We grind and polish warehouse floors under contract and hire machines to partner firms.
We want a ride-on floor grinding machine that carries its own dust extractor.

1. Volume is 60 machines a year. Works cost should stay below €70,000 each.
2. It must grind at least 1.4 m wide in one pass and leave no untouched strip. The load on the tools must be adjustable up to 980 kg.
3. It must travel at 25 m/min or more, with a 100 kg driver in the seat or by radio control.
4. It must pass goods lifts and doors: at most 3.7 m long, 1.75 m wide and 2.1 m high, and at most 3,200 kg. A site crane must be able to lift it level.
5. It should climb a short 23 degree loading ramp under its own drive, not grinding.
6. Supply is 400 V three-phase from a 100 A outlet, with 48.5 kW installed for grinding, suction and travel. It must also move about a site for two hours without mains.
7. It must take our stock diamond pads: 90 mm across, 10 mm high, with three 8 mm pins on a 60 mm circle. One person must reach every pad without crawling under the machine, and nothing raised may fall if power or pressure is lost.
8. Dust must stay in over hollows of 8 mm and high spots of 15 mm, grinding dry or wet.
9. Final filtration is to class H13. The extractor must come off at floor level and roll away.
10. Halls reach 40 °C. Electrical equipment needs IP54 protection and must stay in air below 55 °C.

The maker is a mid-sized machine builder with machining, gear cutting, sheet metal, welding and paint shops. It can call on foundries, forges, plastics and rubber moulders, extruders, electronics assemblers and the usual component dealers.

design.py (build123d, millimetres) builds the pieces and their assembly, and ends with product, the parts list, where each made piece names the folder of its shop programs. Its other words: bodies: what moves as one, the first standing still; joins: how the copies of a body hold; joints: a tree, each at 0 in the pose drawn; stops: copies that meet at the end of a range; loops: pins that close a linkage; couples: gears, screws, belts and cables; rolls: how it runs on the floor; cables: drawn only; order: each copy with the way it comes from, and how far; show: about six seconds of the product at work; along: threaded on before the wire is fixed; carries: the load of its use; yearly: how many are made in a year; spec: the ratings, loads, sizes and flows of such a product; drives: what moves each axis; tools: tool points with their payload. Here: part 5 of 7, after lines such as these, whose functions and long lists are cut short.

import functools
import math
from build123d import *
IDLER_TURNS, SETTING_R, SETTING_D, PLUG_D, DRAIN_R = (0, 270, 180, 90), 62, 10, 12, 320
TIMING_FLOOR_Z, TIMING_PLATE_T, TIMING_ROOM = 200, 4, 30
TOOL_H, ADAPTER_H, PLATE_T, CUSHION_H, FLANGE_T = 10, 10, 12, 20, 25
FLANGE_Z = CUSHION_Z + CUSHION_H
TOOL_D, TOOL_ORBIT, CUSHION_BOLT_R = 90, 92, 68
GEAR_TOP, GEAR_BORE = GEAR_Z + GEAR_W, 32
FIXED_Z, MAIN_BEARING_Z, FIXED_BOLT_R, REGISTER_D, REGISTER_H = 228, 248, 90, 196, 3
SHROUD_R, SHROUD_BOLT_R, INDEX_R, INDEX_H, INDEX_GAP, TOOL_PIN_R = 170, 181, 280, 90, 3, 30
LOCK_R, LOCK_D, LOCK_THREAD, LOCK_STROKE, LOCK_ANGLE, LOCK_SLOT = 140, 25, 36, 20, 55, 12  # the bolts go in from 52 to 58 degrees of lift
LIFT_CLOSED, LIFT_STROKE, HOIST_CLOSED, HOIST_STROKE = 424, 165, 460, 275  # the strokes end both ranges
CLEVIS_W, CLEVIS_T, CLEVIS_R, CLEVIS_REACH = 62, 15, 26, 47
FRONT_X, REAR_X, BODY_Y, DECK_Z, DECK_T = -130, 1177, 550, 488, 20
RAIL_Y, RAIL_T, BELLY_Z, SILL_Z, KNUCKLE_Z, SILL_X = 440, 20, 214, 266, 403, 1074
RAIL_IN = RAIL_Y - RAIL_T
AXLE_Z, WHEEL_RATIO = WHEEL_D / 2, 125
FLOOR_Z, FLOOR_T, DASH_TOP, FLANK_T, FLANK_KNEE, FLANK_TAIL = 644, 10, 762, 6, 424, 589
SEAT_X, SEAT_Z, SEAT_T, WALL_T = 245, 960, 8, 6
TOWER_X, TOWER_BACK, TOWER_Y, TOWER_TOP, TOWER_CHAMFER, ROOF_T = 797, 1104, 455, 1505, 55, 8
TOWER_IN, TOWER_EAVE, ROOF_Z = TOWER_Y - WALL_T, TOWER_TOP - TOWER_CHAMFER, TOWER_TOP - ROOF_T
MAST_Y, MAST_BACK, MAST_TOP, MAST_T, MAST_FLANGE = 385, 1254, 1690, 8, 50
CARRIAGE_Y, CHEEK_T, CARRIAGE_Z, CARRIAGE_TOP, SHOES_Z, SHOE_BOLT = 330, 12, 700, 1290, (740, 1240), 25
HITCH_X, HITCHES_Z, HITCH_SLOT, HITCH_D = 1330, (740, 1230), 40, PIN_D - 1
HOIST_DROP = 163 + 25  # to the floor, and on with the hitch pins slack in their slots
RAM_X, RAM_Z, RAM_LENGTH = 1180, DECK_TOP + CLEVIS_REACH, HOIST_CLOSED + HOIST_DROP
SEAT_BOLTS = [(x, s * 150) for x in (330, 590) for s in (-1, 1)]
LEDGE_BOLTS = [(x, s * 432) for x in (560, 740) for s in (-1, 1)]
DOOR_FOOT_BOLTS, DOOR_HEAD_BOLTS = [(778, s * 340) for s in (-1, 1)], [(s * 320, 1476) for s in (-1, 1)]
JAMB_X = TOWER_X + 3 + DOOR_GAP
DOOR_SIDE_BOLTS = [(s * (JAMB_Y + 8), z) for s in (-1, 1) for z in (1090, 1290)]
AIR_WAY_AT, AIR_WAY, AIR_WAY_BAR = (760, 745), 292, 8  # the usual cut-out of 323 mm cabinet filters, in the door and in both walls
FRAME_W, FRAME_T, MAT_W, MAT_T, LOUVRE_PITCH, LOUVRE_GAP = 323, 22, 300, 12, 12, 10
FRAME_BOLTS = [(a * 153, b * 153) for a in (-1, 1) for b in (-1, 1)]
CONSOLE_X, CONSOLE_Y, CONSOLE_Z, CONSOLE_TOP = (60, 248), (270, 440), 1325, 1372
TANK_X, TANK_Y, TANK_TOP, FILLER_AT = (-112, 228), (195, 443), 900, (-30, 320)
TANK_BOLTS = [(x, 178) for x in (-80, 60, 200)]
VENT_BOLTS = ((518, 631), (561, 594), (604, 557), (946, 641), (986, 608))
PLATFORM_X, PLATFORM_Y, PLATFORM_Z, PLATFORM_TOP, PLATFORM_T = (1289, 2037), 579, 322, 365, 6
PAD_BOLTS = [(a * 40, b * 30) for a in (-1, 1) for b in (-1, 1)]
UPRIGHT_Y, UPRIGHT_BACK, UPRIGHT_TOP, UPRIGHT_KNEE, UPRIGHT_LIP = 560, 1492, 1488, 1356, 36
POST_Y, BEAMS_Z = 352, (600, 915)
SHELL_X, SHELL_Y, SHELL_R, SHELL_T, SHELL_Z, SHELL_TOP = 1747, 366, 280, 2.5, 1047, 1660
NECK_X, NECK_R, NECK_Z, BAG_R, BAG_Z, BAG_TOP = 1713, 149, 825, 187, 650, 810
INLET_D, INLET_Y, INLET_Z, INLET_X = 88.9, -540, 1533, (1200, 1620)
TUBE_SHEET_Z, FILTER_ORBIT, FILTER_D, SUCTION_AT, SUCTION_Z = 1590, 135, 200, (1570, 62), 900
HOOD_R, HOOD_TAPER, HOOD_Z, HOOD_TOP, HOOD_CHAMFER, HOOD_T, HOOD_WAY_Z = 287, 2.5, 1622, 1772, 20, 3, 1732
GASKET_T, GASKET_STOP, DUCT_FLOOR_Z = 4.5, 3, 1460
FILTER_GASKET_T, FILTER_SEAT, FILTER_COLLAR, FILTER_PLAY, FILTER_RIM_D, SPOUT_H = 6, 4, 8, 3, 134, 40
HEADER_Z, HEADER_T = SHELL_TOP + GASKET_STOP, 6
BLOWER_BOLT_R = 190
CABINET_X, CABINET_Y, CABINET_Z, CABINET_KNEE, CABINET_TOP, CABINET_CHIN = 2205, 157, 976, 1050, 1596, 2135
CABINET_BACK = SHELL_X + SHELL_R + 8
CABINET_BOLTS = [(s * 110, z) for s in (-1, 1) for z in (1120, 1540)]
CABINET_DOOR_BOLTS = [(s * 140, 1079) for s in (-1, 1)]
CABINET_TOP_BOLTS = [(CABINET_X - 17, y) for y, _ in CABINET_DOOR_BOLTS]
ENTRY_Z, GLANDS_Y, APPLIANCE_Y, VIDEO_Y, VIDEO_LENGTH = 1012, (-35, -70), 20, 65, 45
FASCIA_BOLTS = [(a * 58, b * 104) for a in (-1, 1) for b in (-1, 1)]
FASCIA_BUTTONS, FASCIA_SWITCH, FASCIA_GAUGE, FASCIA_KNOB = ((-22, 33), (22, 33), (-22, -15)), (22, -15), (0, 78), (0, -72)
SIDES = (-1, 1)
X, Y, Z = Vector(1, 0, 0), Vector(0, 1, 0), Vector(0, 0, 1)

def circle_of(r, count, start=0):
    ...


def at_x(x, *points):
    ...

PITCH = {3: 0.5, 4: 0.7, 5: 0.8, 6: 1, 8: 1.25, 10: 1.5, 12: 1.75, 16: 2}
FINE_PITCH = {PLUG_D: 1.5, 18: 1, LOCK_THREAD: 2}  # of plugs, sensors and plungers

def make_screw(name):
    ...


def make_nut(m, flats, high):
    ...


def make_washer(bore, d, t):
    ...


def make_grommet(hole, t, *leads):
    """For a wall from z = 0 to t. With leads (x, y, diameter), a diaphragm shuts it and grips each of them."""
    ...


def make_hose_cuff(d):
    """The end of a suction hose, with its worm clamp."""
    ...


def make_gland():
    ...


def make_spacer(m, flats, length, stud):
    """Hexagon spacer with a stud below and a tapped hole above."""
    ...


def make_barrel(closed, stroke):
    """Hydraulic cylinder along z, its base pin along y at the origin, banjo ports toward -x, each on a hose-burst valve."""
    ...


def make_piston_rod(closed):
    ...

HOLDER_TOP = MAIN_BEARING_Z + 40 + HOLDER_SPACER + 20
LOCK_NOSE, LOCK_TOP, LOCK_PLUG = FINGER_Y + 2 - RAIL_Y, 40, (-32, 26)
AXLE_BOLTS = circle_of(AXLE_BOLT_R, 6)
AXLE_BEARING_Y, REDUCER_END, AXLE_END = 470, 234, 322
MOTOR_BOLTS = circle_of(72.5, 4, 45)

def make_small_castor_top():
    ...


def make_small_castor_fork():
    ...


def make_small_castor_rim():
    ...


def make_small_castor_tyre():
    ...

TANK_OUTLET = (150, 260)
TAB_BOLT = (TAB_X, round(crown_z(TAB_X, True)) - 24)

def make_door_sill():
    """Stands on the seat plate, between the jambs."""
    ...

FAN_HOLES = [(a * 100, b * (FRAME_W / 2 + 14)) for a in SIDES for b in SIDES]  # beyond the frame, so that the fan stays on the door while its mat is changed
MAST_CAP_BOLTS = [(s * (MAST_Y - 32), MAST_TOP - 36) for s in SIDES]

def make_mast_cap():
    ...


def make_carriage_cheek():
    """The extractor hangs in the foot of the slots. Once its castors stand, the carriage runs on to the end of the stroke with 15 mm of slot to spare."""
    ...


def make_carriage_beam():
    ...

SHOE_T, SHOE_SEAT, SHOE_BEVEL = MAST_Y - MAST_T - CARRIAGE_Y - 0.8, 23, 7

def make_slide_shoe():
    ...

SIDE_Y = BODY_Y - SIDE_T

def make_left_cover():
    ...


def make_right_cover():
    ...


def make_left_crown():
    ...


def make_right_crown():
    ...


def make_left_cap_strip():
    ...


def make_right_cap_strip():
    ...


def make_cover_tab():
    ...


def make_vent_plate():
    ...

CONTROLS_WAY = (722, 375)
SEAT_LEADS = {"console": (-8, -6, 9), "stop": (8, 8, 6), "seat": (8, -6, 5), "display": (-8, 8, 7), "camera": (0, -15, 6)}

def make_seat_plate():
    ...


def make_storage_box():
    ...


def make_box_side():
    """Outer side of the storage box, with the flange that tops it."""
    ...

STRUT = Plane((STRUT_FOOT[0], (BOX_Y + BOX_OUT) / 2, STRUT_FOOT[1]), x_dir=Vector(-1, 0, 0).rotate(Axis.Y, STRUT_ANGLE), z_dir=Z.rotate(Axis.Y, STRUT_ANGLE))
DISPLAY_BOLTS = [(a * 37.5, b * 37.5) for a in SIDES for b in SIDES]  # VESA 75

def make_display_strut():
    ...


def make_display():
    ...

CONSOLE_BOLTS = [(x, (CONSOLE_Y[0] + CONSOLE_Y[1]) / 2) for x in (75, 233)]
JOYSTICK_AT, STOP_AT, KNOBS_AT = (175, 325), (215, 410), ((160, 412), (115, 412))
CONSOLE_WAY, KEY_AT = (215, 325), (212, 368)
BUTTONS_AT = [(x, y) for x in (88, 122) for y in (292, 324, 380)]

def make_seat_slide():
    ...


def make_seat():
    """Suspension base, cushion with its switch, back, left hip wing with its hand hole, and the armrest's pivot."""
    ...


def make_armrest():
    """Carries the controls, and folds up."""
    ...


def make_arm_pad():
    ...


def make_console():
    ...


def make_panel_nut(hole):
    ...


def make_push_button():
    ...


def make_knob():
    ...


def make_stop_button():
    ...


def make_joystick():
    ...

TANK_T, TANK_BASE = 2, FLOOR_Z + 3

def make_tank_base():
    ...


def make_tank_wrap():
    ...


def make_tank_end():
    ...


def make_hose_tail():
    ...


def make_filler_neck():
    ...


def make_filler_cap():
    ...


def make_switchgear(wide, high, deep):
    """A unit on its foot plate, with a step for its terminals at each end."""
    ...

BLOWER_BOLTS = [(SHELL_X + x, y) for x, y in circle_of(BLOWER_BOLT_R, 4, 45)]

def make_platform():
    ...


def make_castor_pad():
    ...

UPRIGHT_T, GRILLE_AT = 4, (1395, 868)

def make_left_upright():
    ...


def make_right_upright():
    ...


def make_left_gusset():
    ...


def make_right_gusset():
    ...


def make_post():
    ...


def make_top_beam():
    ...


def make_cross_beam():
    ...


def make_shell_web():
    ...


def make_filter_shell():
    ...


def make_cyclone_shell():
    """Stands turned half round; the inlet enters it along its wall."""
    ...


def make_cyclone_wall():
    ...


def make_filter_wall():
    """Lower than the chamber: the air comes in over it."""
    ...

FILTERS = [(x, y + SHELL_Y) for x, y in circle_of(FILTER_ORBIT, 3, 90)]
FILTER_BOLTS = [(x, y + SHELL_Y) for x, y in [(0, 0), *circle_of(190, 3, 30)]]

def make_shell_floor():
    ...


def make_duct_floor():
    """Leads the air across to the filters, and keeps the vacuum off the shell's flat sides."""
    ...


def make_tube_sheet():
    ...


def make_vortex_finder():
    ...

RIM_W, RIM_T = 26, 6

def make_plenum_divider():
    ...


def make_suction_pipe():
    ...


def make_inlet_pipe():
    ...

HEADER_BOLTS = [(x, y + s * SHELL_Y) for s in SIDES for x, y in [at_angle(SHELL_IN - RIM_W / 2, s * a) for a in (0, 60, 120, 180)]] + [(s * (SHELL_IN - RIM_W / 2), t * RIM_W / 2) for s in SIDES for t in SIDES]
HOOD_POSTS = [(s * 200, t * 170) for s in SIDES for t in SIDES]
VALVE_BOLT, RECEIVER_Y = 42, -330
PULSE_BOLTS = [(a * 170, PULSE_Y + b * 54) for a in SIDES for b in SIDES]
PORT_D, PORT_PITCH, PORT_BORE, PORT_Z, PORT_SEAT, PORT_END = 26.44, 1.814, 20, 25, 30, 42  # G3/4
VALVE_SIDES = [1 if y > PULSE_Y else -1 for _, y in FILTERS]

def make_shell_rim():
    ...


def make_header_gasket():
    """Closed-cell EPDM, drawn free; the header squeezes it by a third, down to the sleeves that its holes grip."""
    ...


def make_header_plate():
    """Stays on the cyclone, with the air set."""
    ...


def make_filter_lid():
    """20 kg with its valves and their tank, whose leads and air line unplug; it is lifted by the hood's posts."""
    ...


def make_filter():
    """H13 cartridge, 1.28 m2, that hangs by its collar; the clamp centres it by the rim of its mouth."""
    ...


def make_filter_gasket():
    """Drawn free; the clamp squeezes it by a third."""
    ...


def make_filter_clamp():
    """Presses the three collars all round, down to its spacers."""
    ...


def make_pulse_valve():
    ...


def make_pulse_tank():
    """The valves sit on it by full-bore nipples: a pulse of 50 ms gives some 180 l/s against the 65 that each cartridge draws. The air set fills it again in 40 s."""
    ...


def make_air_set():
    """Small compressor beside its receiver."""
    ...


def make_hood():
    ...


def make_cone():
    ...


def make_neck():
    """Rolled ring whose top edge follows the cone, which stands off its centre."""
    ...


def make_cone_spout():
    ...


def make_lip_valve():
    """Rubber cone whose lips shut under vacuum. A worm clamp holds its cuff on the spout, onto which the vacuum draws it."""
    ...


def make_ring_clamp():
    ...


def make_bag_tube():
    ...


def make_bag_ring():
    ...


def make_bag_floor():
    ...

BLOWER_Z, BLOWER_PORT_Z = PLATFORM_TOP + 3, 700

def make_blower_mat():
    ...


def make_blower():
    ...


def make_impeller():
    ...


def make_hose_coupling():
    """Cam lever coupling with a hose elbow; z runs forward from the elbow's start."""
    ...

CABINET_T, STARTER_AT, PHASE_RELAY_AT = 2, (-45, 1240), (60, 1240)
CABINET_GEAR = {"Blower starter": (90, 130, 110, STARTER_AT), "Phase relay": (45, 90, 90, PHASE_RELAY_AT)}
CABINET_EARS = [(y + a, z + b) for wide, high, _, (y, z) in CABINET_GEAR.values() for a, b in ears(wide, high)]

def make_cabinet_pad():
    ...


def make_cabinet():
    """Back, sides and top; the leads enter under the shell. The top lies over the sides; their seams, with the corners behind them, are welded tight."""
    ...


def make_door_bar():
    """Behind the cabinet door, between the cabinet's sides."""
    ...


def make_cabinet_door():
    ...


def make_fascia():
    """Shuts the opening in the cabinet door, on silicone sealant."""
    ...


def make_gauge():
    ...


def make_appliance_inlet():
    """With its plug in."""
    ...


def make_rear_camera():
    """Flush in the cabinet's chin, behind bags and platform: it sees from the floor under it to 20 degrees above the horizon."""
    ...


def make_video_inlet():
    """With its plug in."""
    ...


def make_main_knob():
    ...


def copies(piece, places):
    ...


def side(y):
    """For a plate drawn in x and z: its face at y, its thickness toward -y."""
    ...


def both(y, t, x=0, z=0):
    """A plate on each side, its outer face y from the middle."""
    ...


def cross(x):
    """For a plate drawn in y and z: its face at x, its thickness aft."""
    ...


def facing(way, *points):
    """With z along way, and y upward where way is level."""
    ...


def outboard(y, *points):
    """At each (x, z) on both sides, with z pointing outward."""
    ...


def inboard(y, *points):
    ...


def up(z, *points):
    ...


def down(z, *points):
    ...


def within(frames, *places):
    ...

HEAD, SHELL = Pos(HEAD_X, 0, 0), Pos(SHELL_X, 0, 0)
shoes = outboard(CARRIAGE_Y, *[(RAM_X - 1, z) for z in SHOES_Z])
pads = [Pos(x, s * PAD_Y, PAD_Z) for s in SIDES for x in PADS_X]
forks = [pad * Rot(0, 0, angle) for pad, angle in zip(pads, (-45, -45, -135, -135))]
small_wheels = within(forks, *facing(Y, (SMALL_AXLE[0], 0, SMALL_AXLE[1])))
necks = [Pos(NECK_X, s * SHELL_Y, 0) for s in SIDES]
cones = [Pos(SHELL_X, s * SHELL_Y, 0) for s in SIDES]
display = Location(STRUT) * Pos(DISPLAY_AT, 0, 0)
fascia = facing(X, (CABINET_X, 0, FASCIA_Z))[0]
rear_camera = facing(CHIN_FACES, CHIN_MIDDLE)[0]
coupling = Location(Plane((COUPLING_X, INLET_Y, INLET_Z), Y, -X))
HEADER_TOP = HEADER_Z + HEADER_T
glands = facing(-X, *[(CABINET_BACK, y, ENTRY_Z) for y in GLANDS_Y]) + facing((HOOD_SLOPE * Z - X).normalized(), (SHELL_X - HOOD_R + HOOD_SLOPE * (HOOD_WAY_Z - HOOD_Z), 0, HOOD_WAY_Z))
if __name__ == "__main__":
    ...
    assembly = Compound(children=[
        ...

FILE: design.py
        *copies(make_screw("ISO7380 M6x12"), facing(-X, *at_x(TOWER_X, *DOOR_HEAD_BOLTS, *DOOR_SIDE_BOLTS))),  # Door head screw
        *copies(make_screw("ISO7380 M6x10"), up(SEAT_Z + 3, *DOOR_FOOT_BOLTS)),  # Door foot screw
        Pos(0, 0, FLOOR_Z) * make_tank_base(),  # Tank base-1
        make_tank_wrap(),  # Tank wrap-1

        *copies(make_tank_end(), [side(TANK_Y[0] + TANK_T + 2), side(TANK_Y[1] - 2)]),  # Tank end
        *copies(make_filler_neck(), up(TANK_TOP, FILLER_AT)),  # Filler neck
        *copies(make_hose_tail(), up(FLOOR_Z, TANK_OUTLET)),  # Hose tail
        *copies(make_filler_cap(), up(TANK_TOP, FILLER_AT)),  # Filler cap
        *copies(make_screw("ISO4762 M5x8"), up(TANK_BASE, *TANK_BOLTS)),  # Tank screw
        Pos(0, 0, SEAT_Z - SEAT_T) * make_seat_plate(),  # Seat plate-1
        cross(JAMB_X) * make_door_sill(),  # Door sill-1
        *copies(make_grommet(50, SEAT_T, *SEAT_LEADS.values()), up(SEAT_Z - SEAT_T, CONTROLS_WAY)),  # Seat grommet
        make_storage_box(),  # Storage box-1
        make_box_side(),  # Box side-1
        Location(STRUT) * make_display_strut(),  # Display strut-1
        *copies(make_screw("ISO4762 M8x25"), up(SEAT_Z, *LEDGE_BOLTS)),  # Ledge screw
        display * make_display(),  # Display-1
        *copies(make_screw("ISO4762 M4x12"), within([display], *down(-3, *DISPLAY_BOLTS))),  # Display screw
        make_seat_slide(),  # Seat slide-1
        make_seat(),  # Seat-1
        make_armrest(),  # Armrest-1
        make_arm_pad(),  # Arm pad-1
        *copies(make_screw("ISO4017 M8x16"), up(SEAT_Z + 6, *SEAT_BOLTS)),  # Seat bolt
        make_console(),  # Console-1
        *copies(make_spacer(5, 8, 45, 6), up(CONSOLE_Z, *CONSOLE_BOLTS)),  # Console spacer
        *copies(make_screw("ISO7380 M5x12"), up(CONSOLE_TOP, *CONSOLE_BOLTS)),  # Console screw
        *copies(make_joystick(), up(CONSOLE_TOP, JOYSTICK_AT)),  # Joystick
        *copies(make_panel_nut(39.6), down(CONSOLE_TOP - 2, JOYSTICK_AT)),  # Joystick nut
        *copies(make_stop_button(), up(CONSOLE_TOP, STOP_AT)),  # Stop button
        *copies(make_push_button(), up(CONSOLE_TOP, KEY_AT)),  # Key switch
        *copies(make_knob(), up(CONSOLE_TOP, *KNOBS_AT)),  # Speed knob
        *copies(make_push_button(), up(CONSOLE_TOP, *BUTTONS_AT)),  # Console button
        *copies(make_panel_nut(22), down(CONSOLE_TOP - 2, STOP_AT, KEY_AT, *KNOBS_AT, *BUTTONS_AT)),  # Console nut
        make_left_cover(),  # Left cover-1
        make_right_cover(),  # Right cover-1
        make_left_crown(),  # Left crown-1
        make_right_crown(),  # Right crown-1
        make_left_cap_strip(),  # Left cap strip-1
        make_right_cap_strip(),  # Right cap strip-1
        *copies(make_cover_tab(), both(TOWER_Y + 5, 5)),  # Cover tab
        *copies(make_spacer(5, 10, SIDE_Y - TOWER_Y, 6), outboard(TOWER_Y, *VENT_BOLTS)),  # Cover spacer
        *copies(make_vent_plate(), both(BODY_Y + 1.5, 1.5)),  # Vent plate
        *copies(make_screw("ISO7380 M5x12"), outboard(BODY_Y + 1.5, *VENT_BOLTS)),  # Vent screw
        *copies(make_screw("ISO7380 M5x12"), inboard(TOWER_IN, TAB_BOLT)),  # Tab screw
        *copies(make_carriage_cheek(), both(CARRIAGE_Y, CHEEK_T)),  # Carriage cheek
        *copies(make_carriage_beam(), facing(Y, (RAM_X, CHEEK_T - CARRIAGE_Y, RAM_Z + RAM_LENGTH + CLEVIS_REACH + 20), (RAM_X + 80, CHEEK_T - CARRIAGE_Y, CARRIAGE_Z + 32))),  # Carriage beam
        *copies(make_slide_shoe(), shoes),  # Slide shoe
        *copies(make_washer(10.5, 20, 2), within(shoes, *up(SHOE_SEAT, (-SHOE_BOLT, 0), (SHOE_BOLT, 0)))),  # Shoe washer
        *copies(make_screw("ISO4762 M10x35"), within(shoes, *up(SHOE_SEAT + 2, (-SHOE_BOLT, 0), (SHOE_BOLT, 0)))),  # Shoe screw
        Pos(RAM_X, 0, RAM_Z) * make_barrel(HOIST_CLOSED, HOIST_STROKE),  # Hoist barrel-1
        Pos(RAM_X, 0, RAM_Z + HOIST_DROP) * make_piston_rod(HOIST_CLOSED),  # Hoist rod-1
        make_mast_cap(),  # Mast cap-1
        *copies(make_screw("ISO7380 M8x16"), facing(X, *at_x(MAST_BACK + 6, *MAST_CAP_BOLTS))),  # Mast cap screw
        make_platform(),  # Platform-1
        *copies(make_castor_pad(), pads),  # Castor pad
        make_left_upright(),  # Left upright-1
        make_right_upright(),  # Right upright-1
        make_left_gusset(),  # Left gusset-1
        make_right_gusset(),  # Right gusset-1
        *copies(make_post(), up(PLATFORM_TOP, (HITCH_X, -POST_Y), (HITCH_X, POST_Y))),  # Post
        *copies(make_top_beam(), facing(Y, (HITCH_X, UPRIGHT_T - UPRIGHT_Y, UPRIGHT_TOP - 20))),  # Top beam
        *copies(make_cross_beam(), facing(Y, *[(HITCH_X + 50, -POST_Y - 15, z) for z in BEAMS_Z])),  # Cross beam
        *copies(make_shell_web(), both(POST_Y + 3, 6)),  # Shell web
        SHELL * Rot(0, 0, 180) * make_cyclone_shell(),  # Cyclone shell-1
        SHELL * make_filter_shell(),  # Filter shell-1
        SHELL * Pos(0, 0, SHELL_Z) * make_shell_floor(),  # Shell floor-1
        SHELL * Pos(0, 0, DUCT_FLOOR_Z - 4) * make_duct_floor(),  # Duct floor-1
        cones[0] * Rot(0, 0, 90) * make_cyclone_wall(),  # Cyclone wall-1
        cones[1] * Rot(0, 0, -90) * make_filter_wall(),  # Filter wall-1
        SHELL * Pos(0, 0, TUBE_SHEET_Z) * make_tube_sheet(),  # Tube sheet-1
        cones[0] * Pos(0, 0, TUBE_SHEET_Z - 248) * make_vortex_finder(),  # Vortex finder-1
        SHELL * side(3) * make_plenum_divider(),  # Plenum divider-1
        SHELL * Pos(0, 0, SHELL_TOP - RIM_T) * make_shell_rim(),  # Shell rim-1
        *copies(make_suction_pipe(), up(SUCTION_Z, SUCTION_AT)),  # Suction pipe
        *copies(make_inlet_pipe(), facing(X, (INLET_X[0], INLET_Y, INLET_Z))),  # Inlet pipe
        *copies(make_cone(), cones),  # Cone
        *copies(make_neck(), within(necks, Rot(0, 0, 180))),  # Neck
        *copies(make_cone_spout(), cones),  # Cone spout
        *copies(make_cabinet_pad(), facing(X, *[(SHELL_X + SHELL_R, 0, z) for _, z in CABINET_BOLTS[:2]])),  # Cabinet pad
        *copies(make_small_castor_top(), pads),  # Small castor top
        *copies(make_small_castor_fork(), forks),  # Small castor fork
        *copies(make_small_castor_rim(), small_wheels),  # Small castor rim
        *copies(make_small_castor_tyre(), small_wheels),  # Small castor tyre
        *copies(make_screw("ISO4017 M8x12"), within(pads, *down(-3, *PAD_BOLTS))),  # Small castor bolt
        SHELL * Pos(0, 0, PLATFORM_TOP) * make_blower_mat(),  # Blower mat-1
        SHELL * make_blower(),  # Blower-1
        SHELL * make_impeller(),  # Impeller-1
        *copies(make_screw("ISO4017 M10x25"), down(PLATFORM_TOP - PLATFORM_T, *BLOWER_BOLTS)),  # Blower bolt
        *copies(make_hose_cuff(76.1), down(SUCTION_Z + 28, SUCTION_AT) + up(BLOWER_PORT_Z - 24, SUCTION_AT)),  # Suction cuff
        *copies(make_lip_valve(), cones),  # Lip valve
        *copies(make_ring_clamp(), within(necks, Pos(0, 0, NECK_Z) * Rot(0, 0, 135))),  # Ring clamp
        *copies(make_bag_tube(), necks),  # Bag tube
        *copies(make_bag_floor(), within(necks, Pos(0, 0, BAG_Z))),  # Bag floor
        *copies(make_bag_ring(), necks),  # Bag ring
        *copies(make_filter_gasket(), within([SHELL], *up(TUBE_SHEET_Z + 6, *FILTERS))),  # Filter gasket
        *copies(make_filter(), within([SHELL], *up(TUBE_SHEET_Z + 6 + FILTER_SEAT, *FILTERS))),  # Filter
        *copies(make_spacer(6, 10, FILTER_SEAT + FILTER_COLLAR, 6), within([SHELL], *up(TUBE_SHEET_Z + 6, *FILTER_BOLTS))),  # Filter spacer
        SHELL * Pos(0, 0, TUBE_SHEET_Z + 18) * make_filter_clamp(),  # Filter clamp-1
        *copies(make_screw("ISO4762 M6x12"), within([SHELL], *up(TUBE_SHEET_Z + 24, *FILTER_BOLTS))),  # Filter screw
        *copies(make_washer(6.4, 12, GASKET_STOP), within([SHELL], *up(SHELL_TOP, *HEADER_BOLTS))),  # Gasket sleeve
        SHELL * Pos(0, 0, SHELL_TOP) * make_header_gasket(),  # Header gasket-1
        SHELL * Pos(0, 0, HEADER_Z) * make_header_plate(),  # Header plate-1
        SHELL * Pos(0, 0, HEADER_Z) * make_filter_lid(),  # Filter lid-1
        *copies(make_screw("ISO4762 M6x16"), within([SHELL], *up(HEADER_TOP, *HEADER_BOLTS))),  # Header screw
        SHELL * Pos(0, 0, HEADER_TOP) * make_pulse_tank(),  # Pulse tank-1
        *copies(make_screw("ISO4762 M6x12"), within([SHELL], *up(HEADER_TOP + 6, *PULSE_BOLTS))),  # Pulse tank screw
        *copies(make_pulse_valve(), [SHELL * Location((*at, HEADER_TOP), 90 + 90 * s) for at, s in zip(FILTERS, VALVE_SIDES)]),  # Pulse valve
        *copies(make_screw("ISO4762 M6x12"), within([SHELL], *up(HEADER_TOP + 6, *[(x + s * VALVE_BOLT, y) for x, y in FILTERS for s in SIDES]))),  # Valve screw
        *copies(make_air_set(), within([SHELL], *up(HEADER_TOP, (0, RECEIVER_Y)))),  # Air set
        *copies(make_screw("ISO4762 M6x12"), within([SHELL], *up(HEADER_TOP + 5, (-70, RECEIVER_Y), (70, RECEIVER_Y)))),  # Air set screw
        *copies(make_spacer(6, 13, 100, 6), within([SHELL], *up(HEADER_TOP, *HOOD_POSTS))),  # Hood spacer
        SHELL * make_hood(),  # Hood-1
        *copies(make_washer(6.4, 18, 1.6), within([SHELL], *up(HOOD_TOP, *HOOD_POSTS))),  # Hood washer
        *copies(make_screw("ISO7380 M6x12"), within([SHELL], *up(HOOD_TOP + 1.6, *HOOD_POSTS))),  # Hood screw
        coupling * make_hose_coupling(),  # Hose coupling-1
        make_cabinet(),  # Cabinet-1
        *copies(make_door_bar(), facing(X, (CABINET_X - CABINET_T - 4, 0, CABINET_DOOR_BOLTS[0][1])) + [Location((CABINET_TOP_BOLTS[0][0], 0, CABINET_TOP - CABINET_T - 4), 90)]),  # Door bar
        *copies(make_screw("ISO4762 M6x8"), facing(X, *at_x(CABINET_BACK + CABINET_T, *CABINET_BOLTS))),  # Cabinet screw
        *copies(make_gland(), glands),  # Gland
        *copies(make_panel_nut(20), [at * Pos(0, 0, -wall - 5) for at, wall in zip(glands, (CABINET_T, CABINET_T, HOOD_T))]),  # Gland nut
        *copies(make_appliance_inlet(), facing(-X, (CABINET_BACK, APPLIANCE_Y, ENTRY_Z))),  # Appliance inlet
        *copies(make_panel_nut(32), facing(X, (CABINET_BACK + CABINET_T, APPLIANCE_Y, ENTRY_Z))),  # Inlet nut
        *copies(make_video_inlet(), facing(-X, (CABINET_BACK, VIDEO_Y, ENTRY_Z))),  # Video inlet
        *copies(make_panel_nut(16), facing(X, (CABINET_BACK + CABINET_T, VIDEO_Y, ENTRY_Z))),  # Video nut
        *copies(make_switchgear(*CABINET_GEAR["Blower starter"][:3]), facing(X, (CABINET_BACK + CABINET_T, *STARTER_AT))),  # Blower starter
        *copies(make_switchgear(*CABINET_GEAR["Phase relay"][:3]), facing(X, (CABINET_BACK + CABINET_T, *PHASE_RELAY_AT))),  # Phase relay
        *copies(make_screw("ISO4762 M5x12"), facing(X, *at_x(CABINET_BACK + CABINET_T + 3, *CABINET_EARS))),  # Starter screw
        *copies(make_nut(5, 8, 4.7), facing(-X, *at_x(CABINET_BACK, *CABINET_EARS))),  # Starter nut
        make_cabinet_door(),  # Cabinet door-1
        rear_camera * make_rear_camera(),  # Rear camera-1
        *copies(make_panel_nut(22), within([rear_camera], *down(-CABINET_T, (0, 0)))),  # Camera nut
        *copies(make_screw("ISO7380 M4x8"), facing(X, *at_x(CABINET_X, *CABINET_DOOR_BOLTS)) + up(CABINET_TOP + CABINET_T, *CABINET_TOP_BOLTS)),  # Cabinet door screw
        fascia * make_fascia(),  # Fascia-1
        *copies(make_screw("ISO7380 M4x10"), within([fascia], *up(3, *FASCIA_BOLTS))),  # Fascia screw
        *copies(make_nut(4, 7, 3.2), within([fascia], *down(-CABINET_T, *FASCIA_BOLTS))),  # Fascia screw nut
        *copies(make_push_button(), within([fascia], *up(3, *FASCIA_BUTTONS))),  # Green button
        *copies(make_push_button(), within([fascia], *up(3, FASCIA_SWITCH))),  # Mode switch
        *copies(make_gauge(), within([fascia], *up(3, FASCIA_GAUGE))),  # Gauge
        *copies(make_main_knob(), within([fascia], *up(3, FASCIA_KNOB))),  # Main knob
        *copies(make_panel_nut(22), within([fascia], *down(0, *FASCIA_BUTTONS, FASCIA_SWITCH, FASCIA_GAUGE, FASCIA_KNOB))),  # Fascia nut
    ])


# ---------------------------------------------------------------- parts list

S235, S355, DC01, C45, STAINLESS = "mild steel S235", "structural steel S355", "steel DC01", "steel C45", "stainless steel 304"
CRMO, GEAR_STEEL = "alloy steel 42CrMo4", "case-hardening steel 16MnCr5"
GREY, BLACK, RED, SILVER = "#4a4a4c paint", "#1e1e20 paint", "#e0393c paint", "#cfd0d2 paint"
BLACKENED, RUBBER, DIAPHRAGM = "blackened steel", "black rubber", "multi-cable diaphragm grommet IP65"
MOTOR = "permanent-magnet motor 400 V 18.5 kW, 1950 rpm, flange FF300, shaft 42 x 190, with resolver"
SERVO = "servo motor 48 V 2 kW, 3000 rpm, with spring brake and encoder"
REDUCER = f"planetary reducer {WHEEL_RATIO}:1, 1800 Nm, hollow output 48 mm"
LIFT_RAM = f"welded hydraulic cylinder with a hose-burst valve in each banjo port, bore 50, rod 30, stroke {LIFT_STROKE}, closed {LIFT_CLOSED}, 180 bar"
HOIST_RAM = f"welded hydraulic cylinder with a hose-burst valve in each banjo port, bore 50, rod 30, stroke {HOIST_STROKE}, closed {HOIST_CLOSED}, 180 bar"
REAR_CASTOR = "sprung swivel castor 260 x 90 polyurethane, plate 250 x 220, 2000 kg"
SMALL_CASTOR = "braked plate castor, 100 mm polyurethane tyre, holes 80 x 60, 150 kg"
BLOWER = "side-channel blower with motor 400 V 7.5 kW, 35 kPa, 700 m3/h, with silencers and vacuum relief valve"
SEAT = "suspension seat on a locking slide, with seat switch 24 V, hip wing and a control armrest on a friction hinge"
PLUNGER = f"heavy indexing plunger M{LOCK_THREAD}x2 with rest notch and position switch 24 V, hardened bolt {LOCK_D} mm"
FILTER_MAT = f"filter mat G4, {MAT_W} x {MAT_W} x {MAT_T}, 30 Pa at 1 m/s"
FILTER_FRAME = f"louvred filter frame IP54, {FRAME_W} x {FRAME_W}, for a {AIR_WAY} x {AIR_WAY} opening, with gasket"
PIVOT_BEARING = "spherical plain bearing GE40ES-2RS, 40 x 62 x 28"


def thread(d, pitch, z0, z1, male=False, at=(0, 0)):
    return {"male": male, "d": d, "pitch": pitch, "from": [*at, z0], "to": [*at, z1]}


def port(start, end, male):
    return {"male": male, "d": PORT_D, "pitch": PORT_PITCH, "from": list(start), "to": list(end)}


def tapped(m, z, depth, places):
    return [thread(m, PITCH[m], z, z + depth, at=place) for place in places]


def made(material, finish, **more):
    return {"material": material, "finish": finish, **more}


def bought(name, material, finish, grams=None, threads=None):
    return {k: v for k, v in dict(bought=name, material=material, finish=finish, grams=grams, threads=threads).items() if v}


def screw(name, finish="zinc steel"):
    return {"bought": name, "finish": finish}


def bearing(name, grams):
    return bought(name, "bearing steel 100Cr6", "ground steel", grams)


def circlip(name):
    return {**bought(name, "spring steel", BLACKENED), "flexible": True}


def seal(name):
    return bought(name, "rubber NBR", RUBBER)


def grommet(hole, t, kind="open grommet"):
    return bought(f"{kind} for a {hole} mm hole in a {t} mm wall", "rubber EPDM", RUBBER)


def key(size):
    return bought(f"parallel key DIN6885 A {size}", C45, "steel")


def lock_nut(size, m, pitch, high):
    return bought(f"self-locking shaft nut {size}, M{m}x{pitch}", "steel", "steel", threads=[thread(m, pitch, 0, high)])


def spacer(m, length, stud):
    return bought(f"hexagon spacer M{m} x {length}, male and female", "steel", "zinc steel", threads=[thread(m, PITCH[m], -stud, 0, True), *tapped(m, length, -min(3 * m, length - 2), [(0, 0)])])


def device(name, grams, threads=None):
    return bought(name, "PC-ABS V0", "grey plastic", grams, threads)


def control(name, finish, grams, hole=22):
    return bought(name, "PA6", finish, grams, [thread(hole, 1.5, -14, 0, True)])


def control_nut(hole):
    return bought(f"fixing ring for a {round(hole)} mm panel device", "PA6", "grey plastic", 4, [thread(hole, 1.5, 0, 5)])


# Name: copies, and what the piece is
PARTS = {
    # Chassis
    "Deck": (1, made(S235, GREY)),
    "Rail": (2, made(S235, GREY)),
    "Bulkhead": (2, made(S235, GREY)),
    "Belly plate": (1, made(S235, GREY)),
    "Castor plate": (1, made(S235, GREY)),
    "Cylinder lug": (8, made(S235, GREY)),
    "Tail plate": (1, made(S235, GREY)),
    "Arch plate": (2, made(S235, GREY)),
    "Guard post": (8, made(S235, GREY)),
    "Left flank": (1, made(S235, GREY)),
    "Right flank": (1, made(S235, GREY)),
    "Left wall": (1, made(S235, GREY)),
    "Right wall": (1, made(S235, GREY)),
    "Tower back": (1, made(S235, GREY)),
    "Roof": (1, made(S235, GREY)),
    "Door header": (1, made(S355, GREY)),
    "Roof beam": (1, made(S355, GREY)),
    "Lifting eye": (2, made(S355, GREY)),
    "Boom socket": (1, made(S235, GREY)),
    "Socket floor": (1, made(S235, GREY)),
    "Blind grommet": (1, bought("blind grommet for a 50 mm hole in a 6 mm wall", "rubber EPDM", RUBBER)),
    "Deck guard": (5, bought("grommet strip for 20 mm plate, 300 long", "rubber EPDM", RUBBER)),
    "Notch guard": (4, bought("grommet strip for 20 mm plate, 205 long", "rubber EPDM", RUBBER)),
    "Seat front": (1, made(S235, GREY)),
    "Hose grommet": (1, grommet(50, WALL_T, DIAPHRAGM)),
    "Tower grommet": (1, grommet(90, ROOF_T, DIAPHRAGM)),
    "Mains grommet": (1, grommet(50, WALL_T)),
    "Rail grommet": (2, grommet(22, RAIL_T)),
    "Seat ledge": (2, made(S235, GREY)),
    "Footwell floor": (1, made(S235, GREY)),
    "Floor hatch": (1, made(S235, GREY)),
    "Hatch screw": (4, screw("ISO7380 M6x12", BLACKENED)),
    "Left channel": (1, made(S235, GREY)),
    "Right channel": (1, made(S235, GREY)),
    "Mast tie": (1, made(S235, GREY)),
    "Left guard": (1, made(S235, GREY)),
    "Right guard": (1, made(S235, GREY)),
    "Guard screw": (8, screw("ISO7380 M10x25")),
    "Front wall": (1, made(S235, GREY)),
    "Flank screw": (12, screw("ISO7380 M6x12", BLACKENED)),
    "Arm sensor": (2, bought("inductive safety sensor M18x1, flush, range 8 mm, 24 V", "brass", "nickel", 60, [thread(18, FINE_PITCH[18], -RAIL_T, 0, True)])),
    "Step tube": (1, made(S235, BLACK)),
    "Step plug": (1, made(S235, BLACK)),
    "Step pad": (1, made(S235, BLACK)),
    "Step tread": (1, made(S235, BLACK)),
    "Step screw": (2, screw("ISO4762 M8x45", BLACKENED)),
    "Step pad screw": (1, screw("ISO7380 M8x20", BLACKENED)),
    # Wheel drives
    "Axle housing": (2, made(C45, BLACKENED)),
    "Axle bearing outer ring": (2, bearing("double-row taper roller bearing 50 x 90 x 55", 560)),
    "Axle bearing inner ring": (2, bearing("double-row taper roller bearing 50 x 90 x 55", 900)),
    "Axle circlip": (2, circlip("internal circlip DIN472 90 x 3")),
    "Axle seal": (2, seal("rotary shaft seal 60 x 90 x 10, NBR, with dust lip")),
    "Axle": (2, made(S355, "steel", threads=[thread(50, 1.5, AXLE_BEARING_Y - 14, AXLE_BEARING_Y - 2, True)])),
    "Hub disc": (2, made(S355, "steel")),
    "Axle nut": (2, lock_nut("KM10", 50, 1.5, 11)),
    "Axle key": (2, key("14 x 9 x 100")),
    "Reducer case": (2, bought(REDUCER, "steel", BLACK, 25700, tapped(12, RAIL_IN, -24, AXLE_BOLTS) + tapped(8, REDUCER_END, 20, MOTOR_BOLTS))),
    "Reducer output": (2, bought(REDUCER, "steel", "steel", 3500)),
    "Reducer input": (2, bought(REDUCER, "steel", "steel", 520)),
    "Wheel motor": (2, bought(SERVO, "aluminium", BLACK, 9000)),
    "Wheel rotor": (2, bought(SERVO, "steel", "steel", 3500)),
    "Wheel motor screw": (8, screw("ISO4762 M8x25")),
    "Axle screw": (12, screw("ISO4762 M12x55")),
    "Wheel": (2, bought("solid rubber wheel 410 x 125 on a steel disc rim, 1400 kg", "rubber", RUBBER, 26000)),
    "Hub cap": (2, made(STAINLESS, "chrome")),
    "Wheel bolt": (6, made(CRMO, "chrome", threads=[thread(16, 2, -32, -6, True)])),
    "Rear castor top": (1, bought(REAR_CASTOR, "steel", GREY, 6800)),
    "Rear castor fork": (1, bought(REAR_CASTOR, "steel", GREY, 13000)),
    "Rear castor rim": (1, bought(REAR_CASTOR, "cast iron", "zinc steel", 5500)),
    "Rear castor tyre": (1, bought(REAR_CASTOR, "polyurethane", RUBBER, 4200)),
    "Rear castor bolt": (4, screw("ISO4017 M12x35")),
    # Lift arms
    "Cross shaft": (1, made(S355, GREY)),
    "Crank": (4, made(S235, GREY)),
    "Left arm": (1, made(S355, GREY)),
    "Right arm": (1, made(S355, GREY)),
    "Stop finger": (2, made(S235, GREY)),
    "Buffer pad": (2, made(S235, GREY)),
    "Buffer": (2, bought("rubber buffer 40 x 40, 70 Shore A, 2 kN, stud M10", "rubber", RUBBER, 80, [thread(10, 1.5, 40, 50, True)])),
    "Pivot housing": (2, made(C45, BLACKENED)),
    "Pivot bearing outer ring": (2, bearing(PIVOT_BEARING, 150)),
    "Pivot bearing inner ring": (2, bearing(PIVOT_BEARING, 170)),
    "Pivot circlip": (2, circlip("internal circlip DIN472 62 x 2")),
    "Pivot sleeve": (2, made(C45, BLACKENED)),
    "Grease nipple": (5, bought("grease nipple DIN71412 A M6", "steel", "zinc steel", 3, [thread(6, 1, -6, 0, True)])),
    "Pivot screw": (6, screw("ISO4762 M10x30")),
    "Lock body": (2, bought(PLUNGER, "steel", BLACKENED, 310, [thread(LOCK_THREAD, FINE_PITCH[LOCK_THREAD], LOCK_NOSE, 0, True)])),
    "Lock bolt": (2, bought(PLUNGER, "steel", BLACKENED, 520)),
    "Lift barrel": (2, bought(LIFT_RAM, "steel", BLACK, 3850)),
    "Lift rod": (2, bought(LIFT_RAM, "steel, hard chromed", "chrome", 2700)),
    "Cylinder pin": (6, made(CRMO, BLACKENED)),
    "Cylinder clip": (6, circlip("external circlip DIN471 25 x 1.2")),
    "Y-piece": (1, bought("suction Y-piece 76 to 2 x 60, flanged, with hose clips", "steel", "zinc steel", 2200)),
    "Y-piece bolt": (2, screw("ISO4017 M8x20")),
    "Duct cuff": (1, bought("hose cuff 76 mm with worm clamp", "polyurethane", RUBBER, 100)),
    # Grinding units
    "Carrier case": (2, made("aluminium A356", "aluminium")),
    "Oil plug": (10, bought("screw plug DIN908 M12x1.5 with bonded seal", "steel", "zinc steel", 14, [thread(PLUG_D, FINE_PITCH[PLUG_D], -12, 0, True)])),
    "Spindle housing": (8, made(C45, BLACKENED)),
    "Housing screw": (32, screw("ISO4762 M8x25")),
    "Spindle bearing outer ring": (8, bearing("paired angular contact bearings 7207 DB, 35 x 72 x 34", 240)),
    "Spindle bearing inner ring": (8, bearing("paired angular contact bearings 7207 DB, 35 x 72 x 34", 330)),
    "Spindle circlip": (8, circlip("internal circlip DIN472 72 x 2.5")),
    "Spindle seal": (8, seal("rotary shaft seal 42 x 72 x 8, NBR, with dust lip")),
    "Spindle": (8, made(CRMO, "steel", threads=[thread(30, 1.5, FLANGE_Z - 10, FLANGE_Z - 2, True), thread(30, 1.5, GEAR_TOP + 2, GEAR_TOP + 9, True)])),
    "Gear key": (8, key("10 x 8 x 20")),
    "Output gear": (8, made(GEAR_STEEL, "steel")),
    "Gear nut": (8, lock_nut("KM6", 30, 1.5, 7)),
    "Disc spring": (8, {**bought("ball-bearing disc spring 61.5 x 40.5 x 0.7", "spring steel", BLACKENED), "flexible": True}),
    "Lower bearing outer ring": (8, bearing("ball bearing 6206-2RS, 30 x 62 x 16", 85)),
    "Lower bearing inner ring": (8, bearing("ball bearing 6206-2RS, 30 x 62 x 16", 115)),
    "Idler shaft": (8, made(GEAR_STEEL, "steel")),
    "Idler key": (8, key("10 x 8 x 20")),
    "Idler gear": (8, made(GEAR_STEEL, "steel")),
    "Upper bearing outer ring": (8, bearing("ball bearing 6207-2RS, 35 x 72 x 17", 120)),
    "Upper bearing inner ring": (8, bearing("ball bearing 6207-2RS, 35 x 72 x 17", 170)),
    "Lid dowel": (4, {"bought": "ISO2338 8x45"}),
    "Carrier lid": (2, made("aluminium 6061-T6", "aluminium")),
    "Timing ring": (2, made(C45, "steel")),
    "Lid screw": (16, screw("ISO4762 M8x55")),
    "Index post": (2, spacer(10, INDEX_H, 15)),
    "Holder": (2, made(C45, "steel", threads=[thread(110, 2, MAIN_BEARING_Z + 42, HOLDER_TOP, True)])),
    "Holder screw": (8, screw("ISO10642 M12x35")),
    "Motor hub": (2, made("ductile iron", BLACK)),
    "Main bearing outer ring": (2, bearing("double-row angular contact bearing, sealed, 110 x 150 x 40", 800)),
    "Main bearing inner ring": (2, bearing("double-row angular contact bearing, sealed, 110 x 150 x 40", 950)),
    "Gear dowel": (4, {"bought": "ISO2338 8x28"}),
    "Fixed gear": (2, made(CRMO, "steel")),
    "Fixed gear screw": (16, screw("ISO4762 M8x35")),
    "Shroud flange": (2, made(S235, BLACK)),
    "Gear shroud": (2, made(DC01, BLACK)),
    "Grease lance": (2, bought("weld-in grease lance 8 x 2 with a push-in end for 6 mm line", "steel", "steel", 28)),
    "Shroud screw": (8, screw("ISO4762 M6x12")),

    "V-ring": (2, seal("V-ring VL-350, NBR, for 335 to 365 mm")),
    "Holder spacer": (2, made(C45, "steel")),
    "Holder nut": (2, lock_nut("KM22", 110, 2, 19)),
    "Flange key": (8, key("10 x 8 x 20")),
    "Drive flange": (8, made(S355, "zinc steel")),
    "Flange nut": (8, lock_nut("KM6", 30, 1.5, 7)),
    "Cushion": (8, bought("flexible coupling disc 174 x 20, cord-reinforced, six steel bushes", "steel and NBR", RUBBER, 750, tapped(10, 0, CUSHION_H, circle_of(CUSHION_BOLT_R, 3, 60)))),
    "Cushion screw": (24, screw("ISO4762 M10x35")),
    "Tool plate": (8, made(S355, "zinc steel")),
    "Plate screw": (24, screw("ISO10642 M10x30")),
    "Tool adapter": (24, bought("quick-change adapter with pot magnet and taper key, for pinned 90 mm pads", "steel", BLACKENED, 540)),
    "Diamond tool": (24, bought("diamond grinding pad 90 mm, metal bond, five segments, three drive pins", "steel", BLACKENED, 330)),
    "Grinding motor": (2, bought(MOTOR, "aluminium", BLACK, 88000)),
    "Grinding rotor": (2, bought(MOTOR, "steel", "steel", 34000)),
    "Pinion key": (2, key("12 x 8 x 28")),
    "Input pinion": (2, made(GEAR_STEEL, "steel")),
    "Pinion clip": (2, circlip("external circlip DIN471 42 x 1.75")),
    "Motor screw": (8, screw("ISO4762 M16x40", BLACKENED)),
    # Head frame
    "Head deck": (1, made(S235, GREY)),
    "Head lug": (4, made(S235, GREY)),
    "Pitch stop": (2, made(S235, GREY)),
    "Dust spigot": (2, made(S235, GREY)),
    "Grease tube": (1, made(S235, GREY)),
    "Timing collar": (2, made(S235, GREY)),
    "Timing cover": (1, made(S235, GREY)),
    "Timing wall": (2, made(DC01, GREY)),
    "Timing post": (12, spacer(5, TIMING_ROOM, 6)),
    "Timing floor": (1, made(STAINLESS, "stainless steel")),
    "Timing screw": (12, screw("ISO4762 M5x12")),
    "Carrier seal": (2, seal("V-ring VL-725, NBR, for 710 to 745 mm")),
    "Hub screw": (12, screw("ISO10642 M12x40")),
    "Nozzle": (2, bought("spray nozzle M16x2 with anti-drip valve 0.5 bar and hose tail", "brass", "brass", 70, [thread(16, 2, -18, 0, True)])),
    "Line fitting": (2, bought("push-in grease fitting M6 for 6 mm line", "brass", "brass", 10, [thread(6, 1, -6, 0, True)])),
    "Index sensor": (2, bought("flange-mounted inductive sensor 18 mm, range 8 mm, 24 V", "PBT", "black plastic", 45)),
    "Sensor screw": (2, screw("ISO4762 M6x16", BLACKENED)),
    "Head hose cuff": (2, bought("hose cuff 60 mm with worm clamp", "polyurethane", RUBBER, 80)),
    "Head cover": (1, made("ABS", "#4a4a4c plastic")),
    "Cover washer": (2, bought("large washer ISO7093 M8", "steel", BLACKENED)),
    "Cover screw": (2, screw("ISO7380 M8x20", BLACKENED)),
    "Skirt ring": (2, made(DC01, BLACK)),
    "Skirt": (2, made("rubber NR", RUBBER)),
    "Skirt wiper": (2, bought("self-adhesive pile strip 10 x 9, for gaps of 2 to 9 mm, 2050 long", "felt", "black felt", 40)),
    "Nut strip": (2, made(S235, "zinc steel")),
    "Skirt guide": (4, bought("flanged spacer bush 6.4 x 12 x 16, flange 20", "steel", BLACKENED, 13)),
    "Skirt screw": (4, screw("ISO7380 M6x30", BLACKENED)),
    "Lamp bridge": (1, made(S235, GREY)),
    "Bridge bolt": (4, screw("ISO4017 M10x25", BLACKENED)),
    "Work lamp": (2, bought("LED work lamp 24 V 18 W", "aluminium", BLACK, 520, tapped(5, 0, -12, [(0, -20), (0, 20)]))),
    "Camera": (1, bought("wireless vehicle camera 24 V 2 W", "aluminium", BLACK, 160, tapped(5, 0, -12, [(0, -20), (0, 20)]))),
    "Lamp screw": (6, screw("ISO7380 M5x12", BLACKENED)),
    "Pin collar": (6, made(S235, GREY)),
    "Pull pin": (2, made(CRMO, BLACKENED)),
    "Hitch pin": (4, made(CRMO, BLACKENED)),
    "Ring pin": (6, bought("ring pin 6 x 45 with a sprung detent ball", "stainless steel 304", "zinc steel", 20)),
    # Supply, drives and hydraulics
    "Panel mount": (4, bought("rubber buffer mount 30 x 25, two studs M8", "steel and rubber", RUBBER, 45, [thread(8, 1.25, 25, 39, True), thread(8, 1.25, -8, 0, True)])),
    "Main panel": (1, made(S235, "zinc steel")),
    "Panel nut": (4, {"bought": "ISO4032 M8"}),
    "Inverter": (2, bought("frequency inverter 400 V 18.5 kW 37 A, fan-cooled heat sink, with brake chopper, resolver and index inputs, CAN and safe torque off", "aluminium", "grey plastic", 9500)),
    "Servo drive": (2, device("servo drive 48 V 50 A, 130 A peak, with brake output, CAN and safe torque off", 1100)),
    "Main breaker": (1, device("circuit breaker 400 V 100 A, three poles, with earth-leakage trip and distribution terminals", 1100)),
    "Branch breaker": (1, device("circuit breaker 400 V C25, three poles", 350)),
    "Charger breaker": (1, device("circuit breaker 400 V C10, three poles", 350)),
    "Inverter breaker": (2, device("circuit breaker 400 V C50, three poles", 380)),
    "Brake resistor": (2, bought("brake resistor 800 V, 30 ohm, 12 kJ a stop, in an aluminium case", "aluminium", "aluminium", 500)),
    "Main contactor": (1, device("contactor 400 V 95 A, coil 24 V", 1500)),
    "Safety relay": (1, device("configurable two-channel safety relay 24 V, twelve inputs, three instant and two delayed relay outputs", 300)),
    "Converter": (1, device("DC converter 48 V to 24 V 350 W with remote on/off input", 900)),
    "Charger": (1, bought("battery charger 400 V to 48 V 50 A, fan-cooled heat sink", "aluminium", "grey plastic", 5000)),
    "Battery contactor": (1, device("DC contactor 48 V 250 A with 200 A fuse, coil 24 V", 800)),
    "Control fuse": (1, device("fuse holder 58 V with a 10 A blade fuse", 30)),
    "Charger fuse": (1, device("fuse holder 58 V with a 60 A bolt-in fuse", 60)),
    "Pack fuse": (1, device("fuse holder 58 V with a 40 A bolt-in fuse", 60)),
    "Switchgear screw": (48, screw("ISO4762 M5x8")),
    "Earth stud": (5, bought("flanged earthing weld stud M6x10", "steel", "zinc steel", 5, [thread(6, 1, 2, 12, True)])),
    "Earth lug": (5, bought("angled ring terminal M6", "copper", "tin", 4)),
    "Earth nut": (5, {"bought": "ISO4032 M6"}),
    "Board spacer": (6, spacer(3, 10, 4)),
    "Controller board": (1, made("FR4", "green")),
    "Board screw": (6, screw("ISO4762 M3x6")),
    "Battery": (1, bought("sealed gel traction battery 48 V 210 Ah in a steel tray", "steel", BLACK, 300000)),
    "Battery bolt": (4, screw("ISO4762 M10x25")),
    "Power pack": (1, bought("hydraulic power pack 48 V 1.2 kW, 120 bar, with motor relay, differential pressure sensor, relief valves, accumulators, and spring-shut 4/3 proportional, diverter, float and load-holding valves", "steel", BLACK, 19000)),
    "Pack bolt": (4, screw("ISO4762 M8x25")),
    "Water pump": (1, bought("diaphragm water pump 24 V 40 W", "PP", "black plastic", 900)),
    "Pump screw": (2, screw("ISO4762 M6x16")),
    "Radio": (1, device("radio remote control receiver 24 V with stop relay, aerial socket and CAN", 450, tapped(5, 0, 12, [(8, -78), (8, 78)]))),
    "Radio screw": (2, screw("ISO7380 M5x16", BLACKENED)),
    "Blanking screw": (2, screw("ISO7380 M5x8", BLACKENED)),
    "Isolator": (1, bought("enclosed mains isolator 400 V 100 A with cable gland", "PC", "black plastic", 900, tapped(5, 0, 14, [(-45, 0), (45, 0)]))),
    "Isolator screw": (2, screw("ISO4762 M5x16")),
    "Cable cleat": (1, bought("two-bolt cable cleat for 28 to 32 mm, 5 kN", "PA6-GF30", "black plastic", 150)),
    "Cleat screw": (2, screw("ISO4762 M8x50", BLACKENED)),
    "Roof elbow": (1, bought("flanged hose elbow 76 mm, 90 degrees, long stub, with flange seal", "steel", BLACK, 1300)),
    "Elbow screw": (2, screw("ISO7380 M8x12", BLACKENED)),
    "Duct plate": (1, made(S235, GREY)),
    "Deck elbow": (1, bought("weld-in hose elbow 76 mm, 90 degrees", "steel", GREY, 810)),
    "Duct plate screw": (4, screw("ISO4762 M6x16")),
    "Riser cuff": (4, bought("hose cuff 76 mm with worm clamp", "polyurethane", RUBBER, 100)),
    "Left entry": (1, bought("split cable entry frame IP65 with gasket and inserts for four leads", "PA6", "black plastic", 160)),
    "Right entry": (1, bought("split cable entry frame IP65 with gasket and inserts for five leads", "PA6", "black plastic", 160)),
    "Entry screw": (4, screw("ISO4762 M6x16")),
    "Exhaust mat": (2, bought(FILTER_MAT, "felt", "white felt", 35)),
    "Exhaust filter": (2, bought(FILTER_FRAME, "ABS", "black plastic", 600)),
    "Exhaust screw": (8, screw("ISO7380 M5x30")),
    "Aerial": (1, control("through-hole dome aerial 2.4 GHz IP67, 22 mm mounting, with coaxial lead and plug", "black plastic", 90)),
    "Aerial nut": (1, control_nut(22)),
    "Tower door": (1, made(S235, GREY)),
    "Door gasket": (1, made("foam", RUBBER)),
    "Fan": (2, bought("filter fan IP54, 172 x 51 in a 323 mm housing, 24 V 23 W, 470 m3/h free, 240 Pa shut, with gasket, plugs and finger guard", "PBT", "black plastic", 1700,
                      tapped(4, 0, 14, FAN_HOLES) + tapped(5, 0, 16, FRAME_BOLTS))),
    "Fan screw": (8, screw("ISO7380 M4x12", BLACKENED)),
    "Intake mat": (2, bought(FILTER_MAT, "felt", "white felt", 35)),
    "Intake filter": (2, bought(FILTER_FRAME, "ABS", "black plastic", 600)),
    "Intake screw": (8, screw("ISO7380 M5x35", BLACKENED)),
    "Door head screw": (6, screw("ISO7380 M6x12", BLACKENED)),
    "Door foot screw": (2, screw("ISO7380 M6x10", BLACKENED)),
    # Driver's place
    "Tank base": (1, made(STAINLESS, GREY)),
    "Tank wrap": (1, made(STAINLESS, GREY)),
    "Tank end": (2, made(STAINLESS, GREY)),
    "Filler neck": (1, made(STAINLESS, "stainless steel", threads=[thread(60, 2, 12, 26, True)])),
    "Hose tail": (1, bought("weld-in hose tail 12 mm with hose clip", STAINLESS, "stainless steel", 20)),
    "Filler cap": (1, bought("vented tank cap M60x2 with level gauge", "PP", "black plastic", 45, [thread(60, 2, 14, 26)])),
    "Tank screw": (3, screw("ISO4762 M5x8")),
    "Seat plate": (1, made(S235, GREY)),
    "Door sill": (1, made(S235, GREY)),
    "Seat grommet": (1, grommet(50, SEAT_T, DIAPHRAGM)),
    "Storage box": (1, made(S235, GREY)),
    "Box side": (1, made(S235, GREY)),
    "Display strut": (1, made(S235, GREY)),
    "Ledge screw": (4, screw("ISO4762 M8x25", BLACKENED)),
    "Display": (1, bought("touch display 7 inch 24 V with speaker, camera receiver, powered camera input and CAN", "aluminium", SILVER, 1300, tapped(4, 0, 12, DISPLAY_BOLTS))),
    "Display screw": (4, screw("ISO4762 M4x12")),
    "Seat slide": (1, bought(SEAT, "steel", BLACK, 4000)),
    "Seat": (1, bought(SEAT, "steel and vinyl", "#2b2b2d plastic", 23000)),
    "Armrest": (1, bought(SEAT, "steel", "#2b2b2d plastic", 5000, tapped(5, CONSOLE_Z, -8, CONSOLE_BOLTS))),
    "Arm pad": (1, bought(SEAT, "polyurethane", "#e0393c plastic", 600)),
    "Seat bolt": (4, screw("ISO4017 M8x16", BLACKENED)),
    "Console": (1, made(DC01, BLACK)),
    "Console spacer": (2, spacer(5, 45, 6)),
    "Console screw": (2, screw("ISO7380 M5x12", BLACKENED)),
    "Joystick": (1, control("two-axis Hall joystick 5 V, outputs 0.5 to 4.5 V", "black plastic", 180, 39.6)),
    "Joystick nut": (1, control_nut(39.6)),
    "Stop button": (1, control("one-piece emergency stop switch 22 mm, 24 V, two NC contacts", "red plastic", 56)),
    "Key switch": (1, control("key switch 22 mm, 60 V: off, seat, remote", SILVER, 45)),
    "Speed knob": (2, control("panel potentiometer 22 mm, 10 k, with knob", "black plastic", 30)),
    "Console button": (6, control("push button 22 mm, 24 V", SILVER, 30)),
    "Console nut": (10, control_nut(22)),
    # Red side covers
    "Left cover": (1, made(DC01, RED)),
    "Right cover": (1, made(DC01, RED)),
    "Left crown": (1, made(DC01, RED)),
    "Right crown": (1, made(DC01, RED)),
    "Left cap strip": (1, made(DC01, RED)),
    "Right cap strip": (1, made(DC01, RED)),
    "Cover tab": (2, made(S235, RED)),
    "Cover spacer": (10, spacer(5, SIDE_Y - TOWER_Y, 6)),
    "Vent plate": (2, made(STAINLESS, SILVER)),
    "Vent screw": (10, screw("ISO7380 M5x12", BLACKENED)),
    "Tab screw": (2, screw("ISO7380 M5x12", BLACKENED)),
    # Hoist
    "Carriage cheek": (2, made(S235, GREY)),
    "Carriage beam": (2, made(S235, GREY)),
    "Slide shoe": (4, made("acetal (POM)", "black plastic")),
    "Shoe washer": (8, {"bought": "ISO7089 M10"}),
    "Shoe screw": (8, screw("ISO4762 M10x35")),
    "Hoist barrel": (1, bought(HOIST_RAM, "steel", BLACK, 4250)),
    "Hoist rod": (1, bought(HOIST_RAM, "steel, hard chromed", "chrome", 3000)),
    "Mast cap": (1, made(S235, GREY)),
    "Mast cap screw": (2, screw("ISO7380 M8x16", BLACKENED)),
    # Dust extractor
    "Platform": (1, made(S235, GREY)),
    "Castor pad": (4, made(S235, GREY)),
    "Left upright": (1, made(S235, GREY)),
    "Right upright": (1, made(S235, GREY)),
    "Left gusset": (1, made(S235, GREY)),
    "Right gusset": (1, made(S235, GREY)),
    "Post": (2, made(S235, GREY)),
    "Top beam": (1, made(S235, GREY)),
    "Cross beam": (2, made(S235, GREY)),
    "Shell web": (2, made(S235, GREY)),
    "Cyclone shell": (1, made(DC01, GREY)),
    "Filter shell": (1, made(DC01, GREY)),
    "Shell floor": (1, made(S235, GREY)),
    "Duct floor": (1, made(S235, GREY)),
    "Cyclone wall": (1, made(DC01, GREY)),
    "Filter wall": (1, made(DC01, GREY)),
    "Tube sheet": (1, made(S235, GREY)),
    "Vortex finder": (1, made(DC01, GREY)),
    "Plenum divider": (1, made(S235, GREY)),
    "Shell rim": (1, made(S235, GREY)),
    "Suction pipe": (1, made(S235, GREY)),
    "Inlet pipe": (1, made(S235, GREY)),
    "Cone": (2, made(DC01, GREY)),
    "Neck": (2, made(DC01, GREY)),
    "Cone spout": (2, made(DC01, GREY)),
    "Cabinet pad": (2, made(S235, GREY)),
    "Small castor top": (4, bought(SMALL_CASTOR, "steel", "zinc steel", 220)),
    "Small castor fork": (4, bought(SMALL_CASTOR, "steel", "zinc steel", 430)),
    "Small castor rim": (4, bought(SMALL_CASTOR, "PA6", "light grey plastic", 110)),
    "Small castor tyre": (4, bought(SMALL_CASTOR, "polyurethane", RUBBER, 130)),
    "Small castor bolt": (16, screw("ISO4017 M8x12")),
    "Blower mat": (1, made("rubber NR", RUBBER)),
    "Blower": (1, bought(BLOWER, "aluminium", SILVER, 58000, tapped(10, BLOWER_Z, 22, circle_of(BLOWER_BOLT_R, 4, 45)))),
    "Impeller": (1, bought(BLOWER, "aluminium", "aluminium", 16000)),
    "Blower bolt": (4, screw("ISO4017 M10x25")),
    "Suction cuff": (2, bought("hose cuff 76 mm with worm clamp", "polyurethane", RUBBER, 100)),
    "Lip valve": (2, bought("rubber lip valve 170 mm for continuous bags, with worm clamp", "rubber", RUBBER, 450)),
    "Ring clamp": (2, bought("pull-ring duct clamp 300 mm with draw latch and seal", "steel", RED, 600)),
    "Bag tube": (2, made(DC01, SILVER)),
    "Bag floor": (2, made(DC01, SILVER)),
    "Bag ring": (2, made(DC01, SILVER)),
    "Filter gasket": (3, bought("cartridge gasket 200 x 224 x 6, closed-cell EPDM", "foam", RUBBER, 10)),
    "Filter": (3, bought("filter cartridge H13, 200 x 480, 1.28 m2, with collar", "polyester", "white plastic", 1900)),
    "Filter spacer": (4, spacer(6, FILTER_SEAT + FILTER_COLLAR, 6)),
    "Filter clamp": (1, made(S235, "zinc steel")),
    "Filter screw": (4, screw("ISO4762 M6x12")),
    "Gasket sleeve": (12, bought("spacer sleeve 6.4 x 12 x 3", "steel", "zinc steel")),
    "Header gasket": (1, made("foam", RUBBER)),
    "Header plate": (1, made(S235, GREY)),
    "Filter lid": (1, made(S235, GREY)),
    "Header screw": (12, screw("ISO4762 M6x16")),
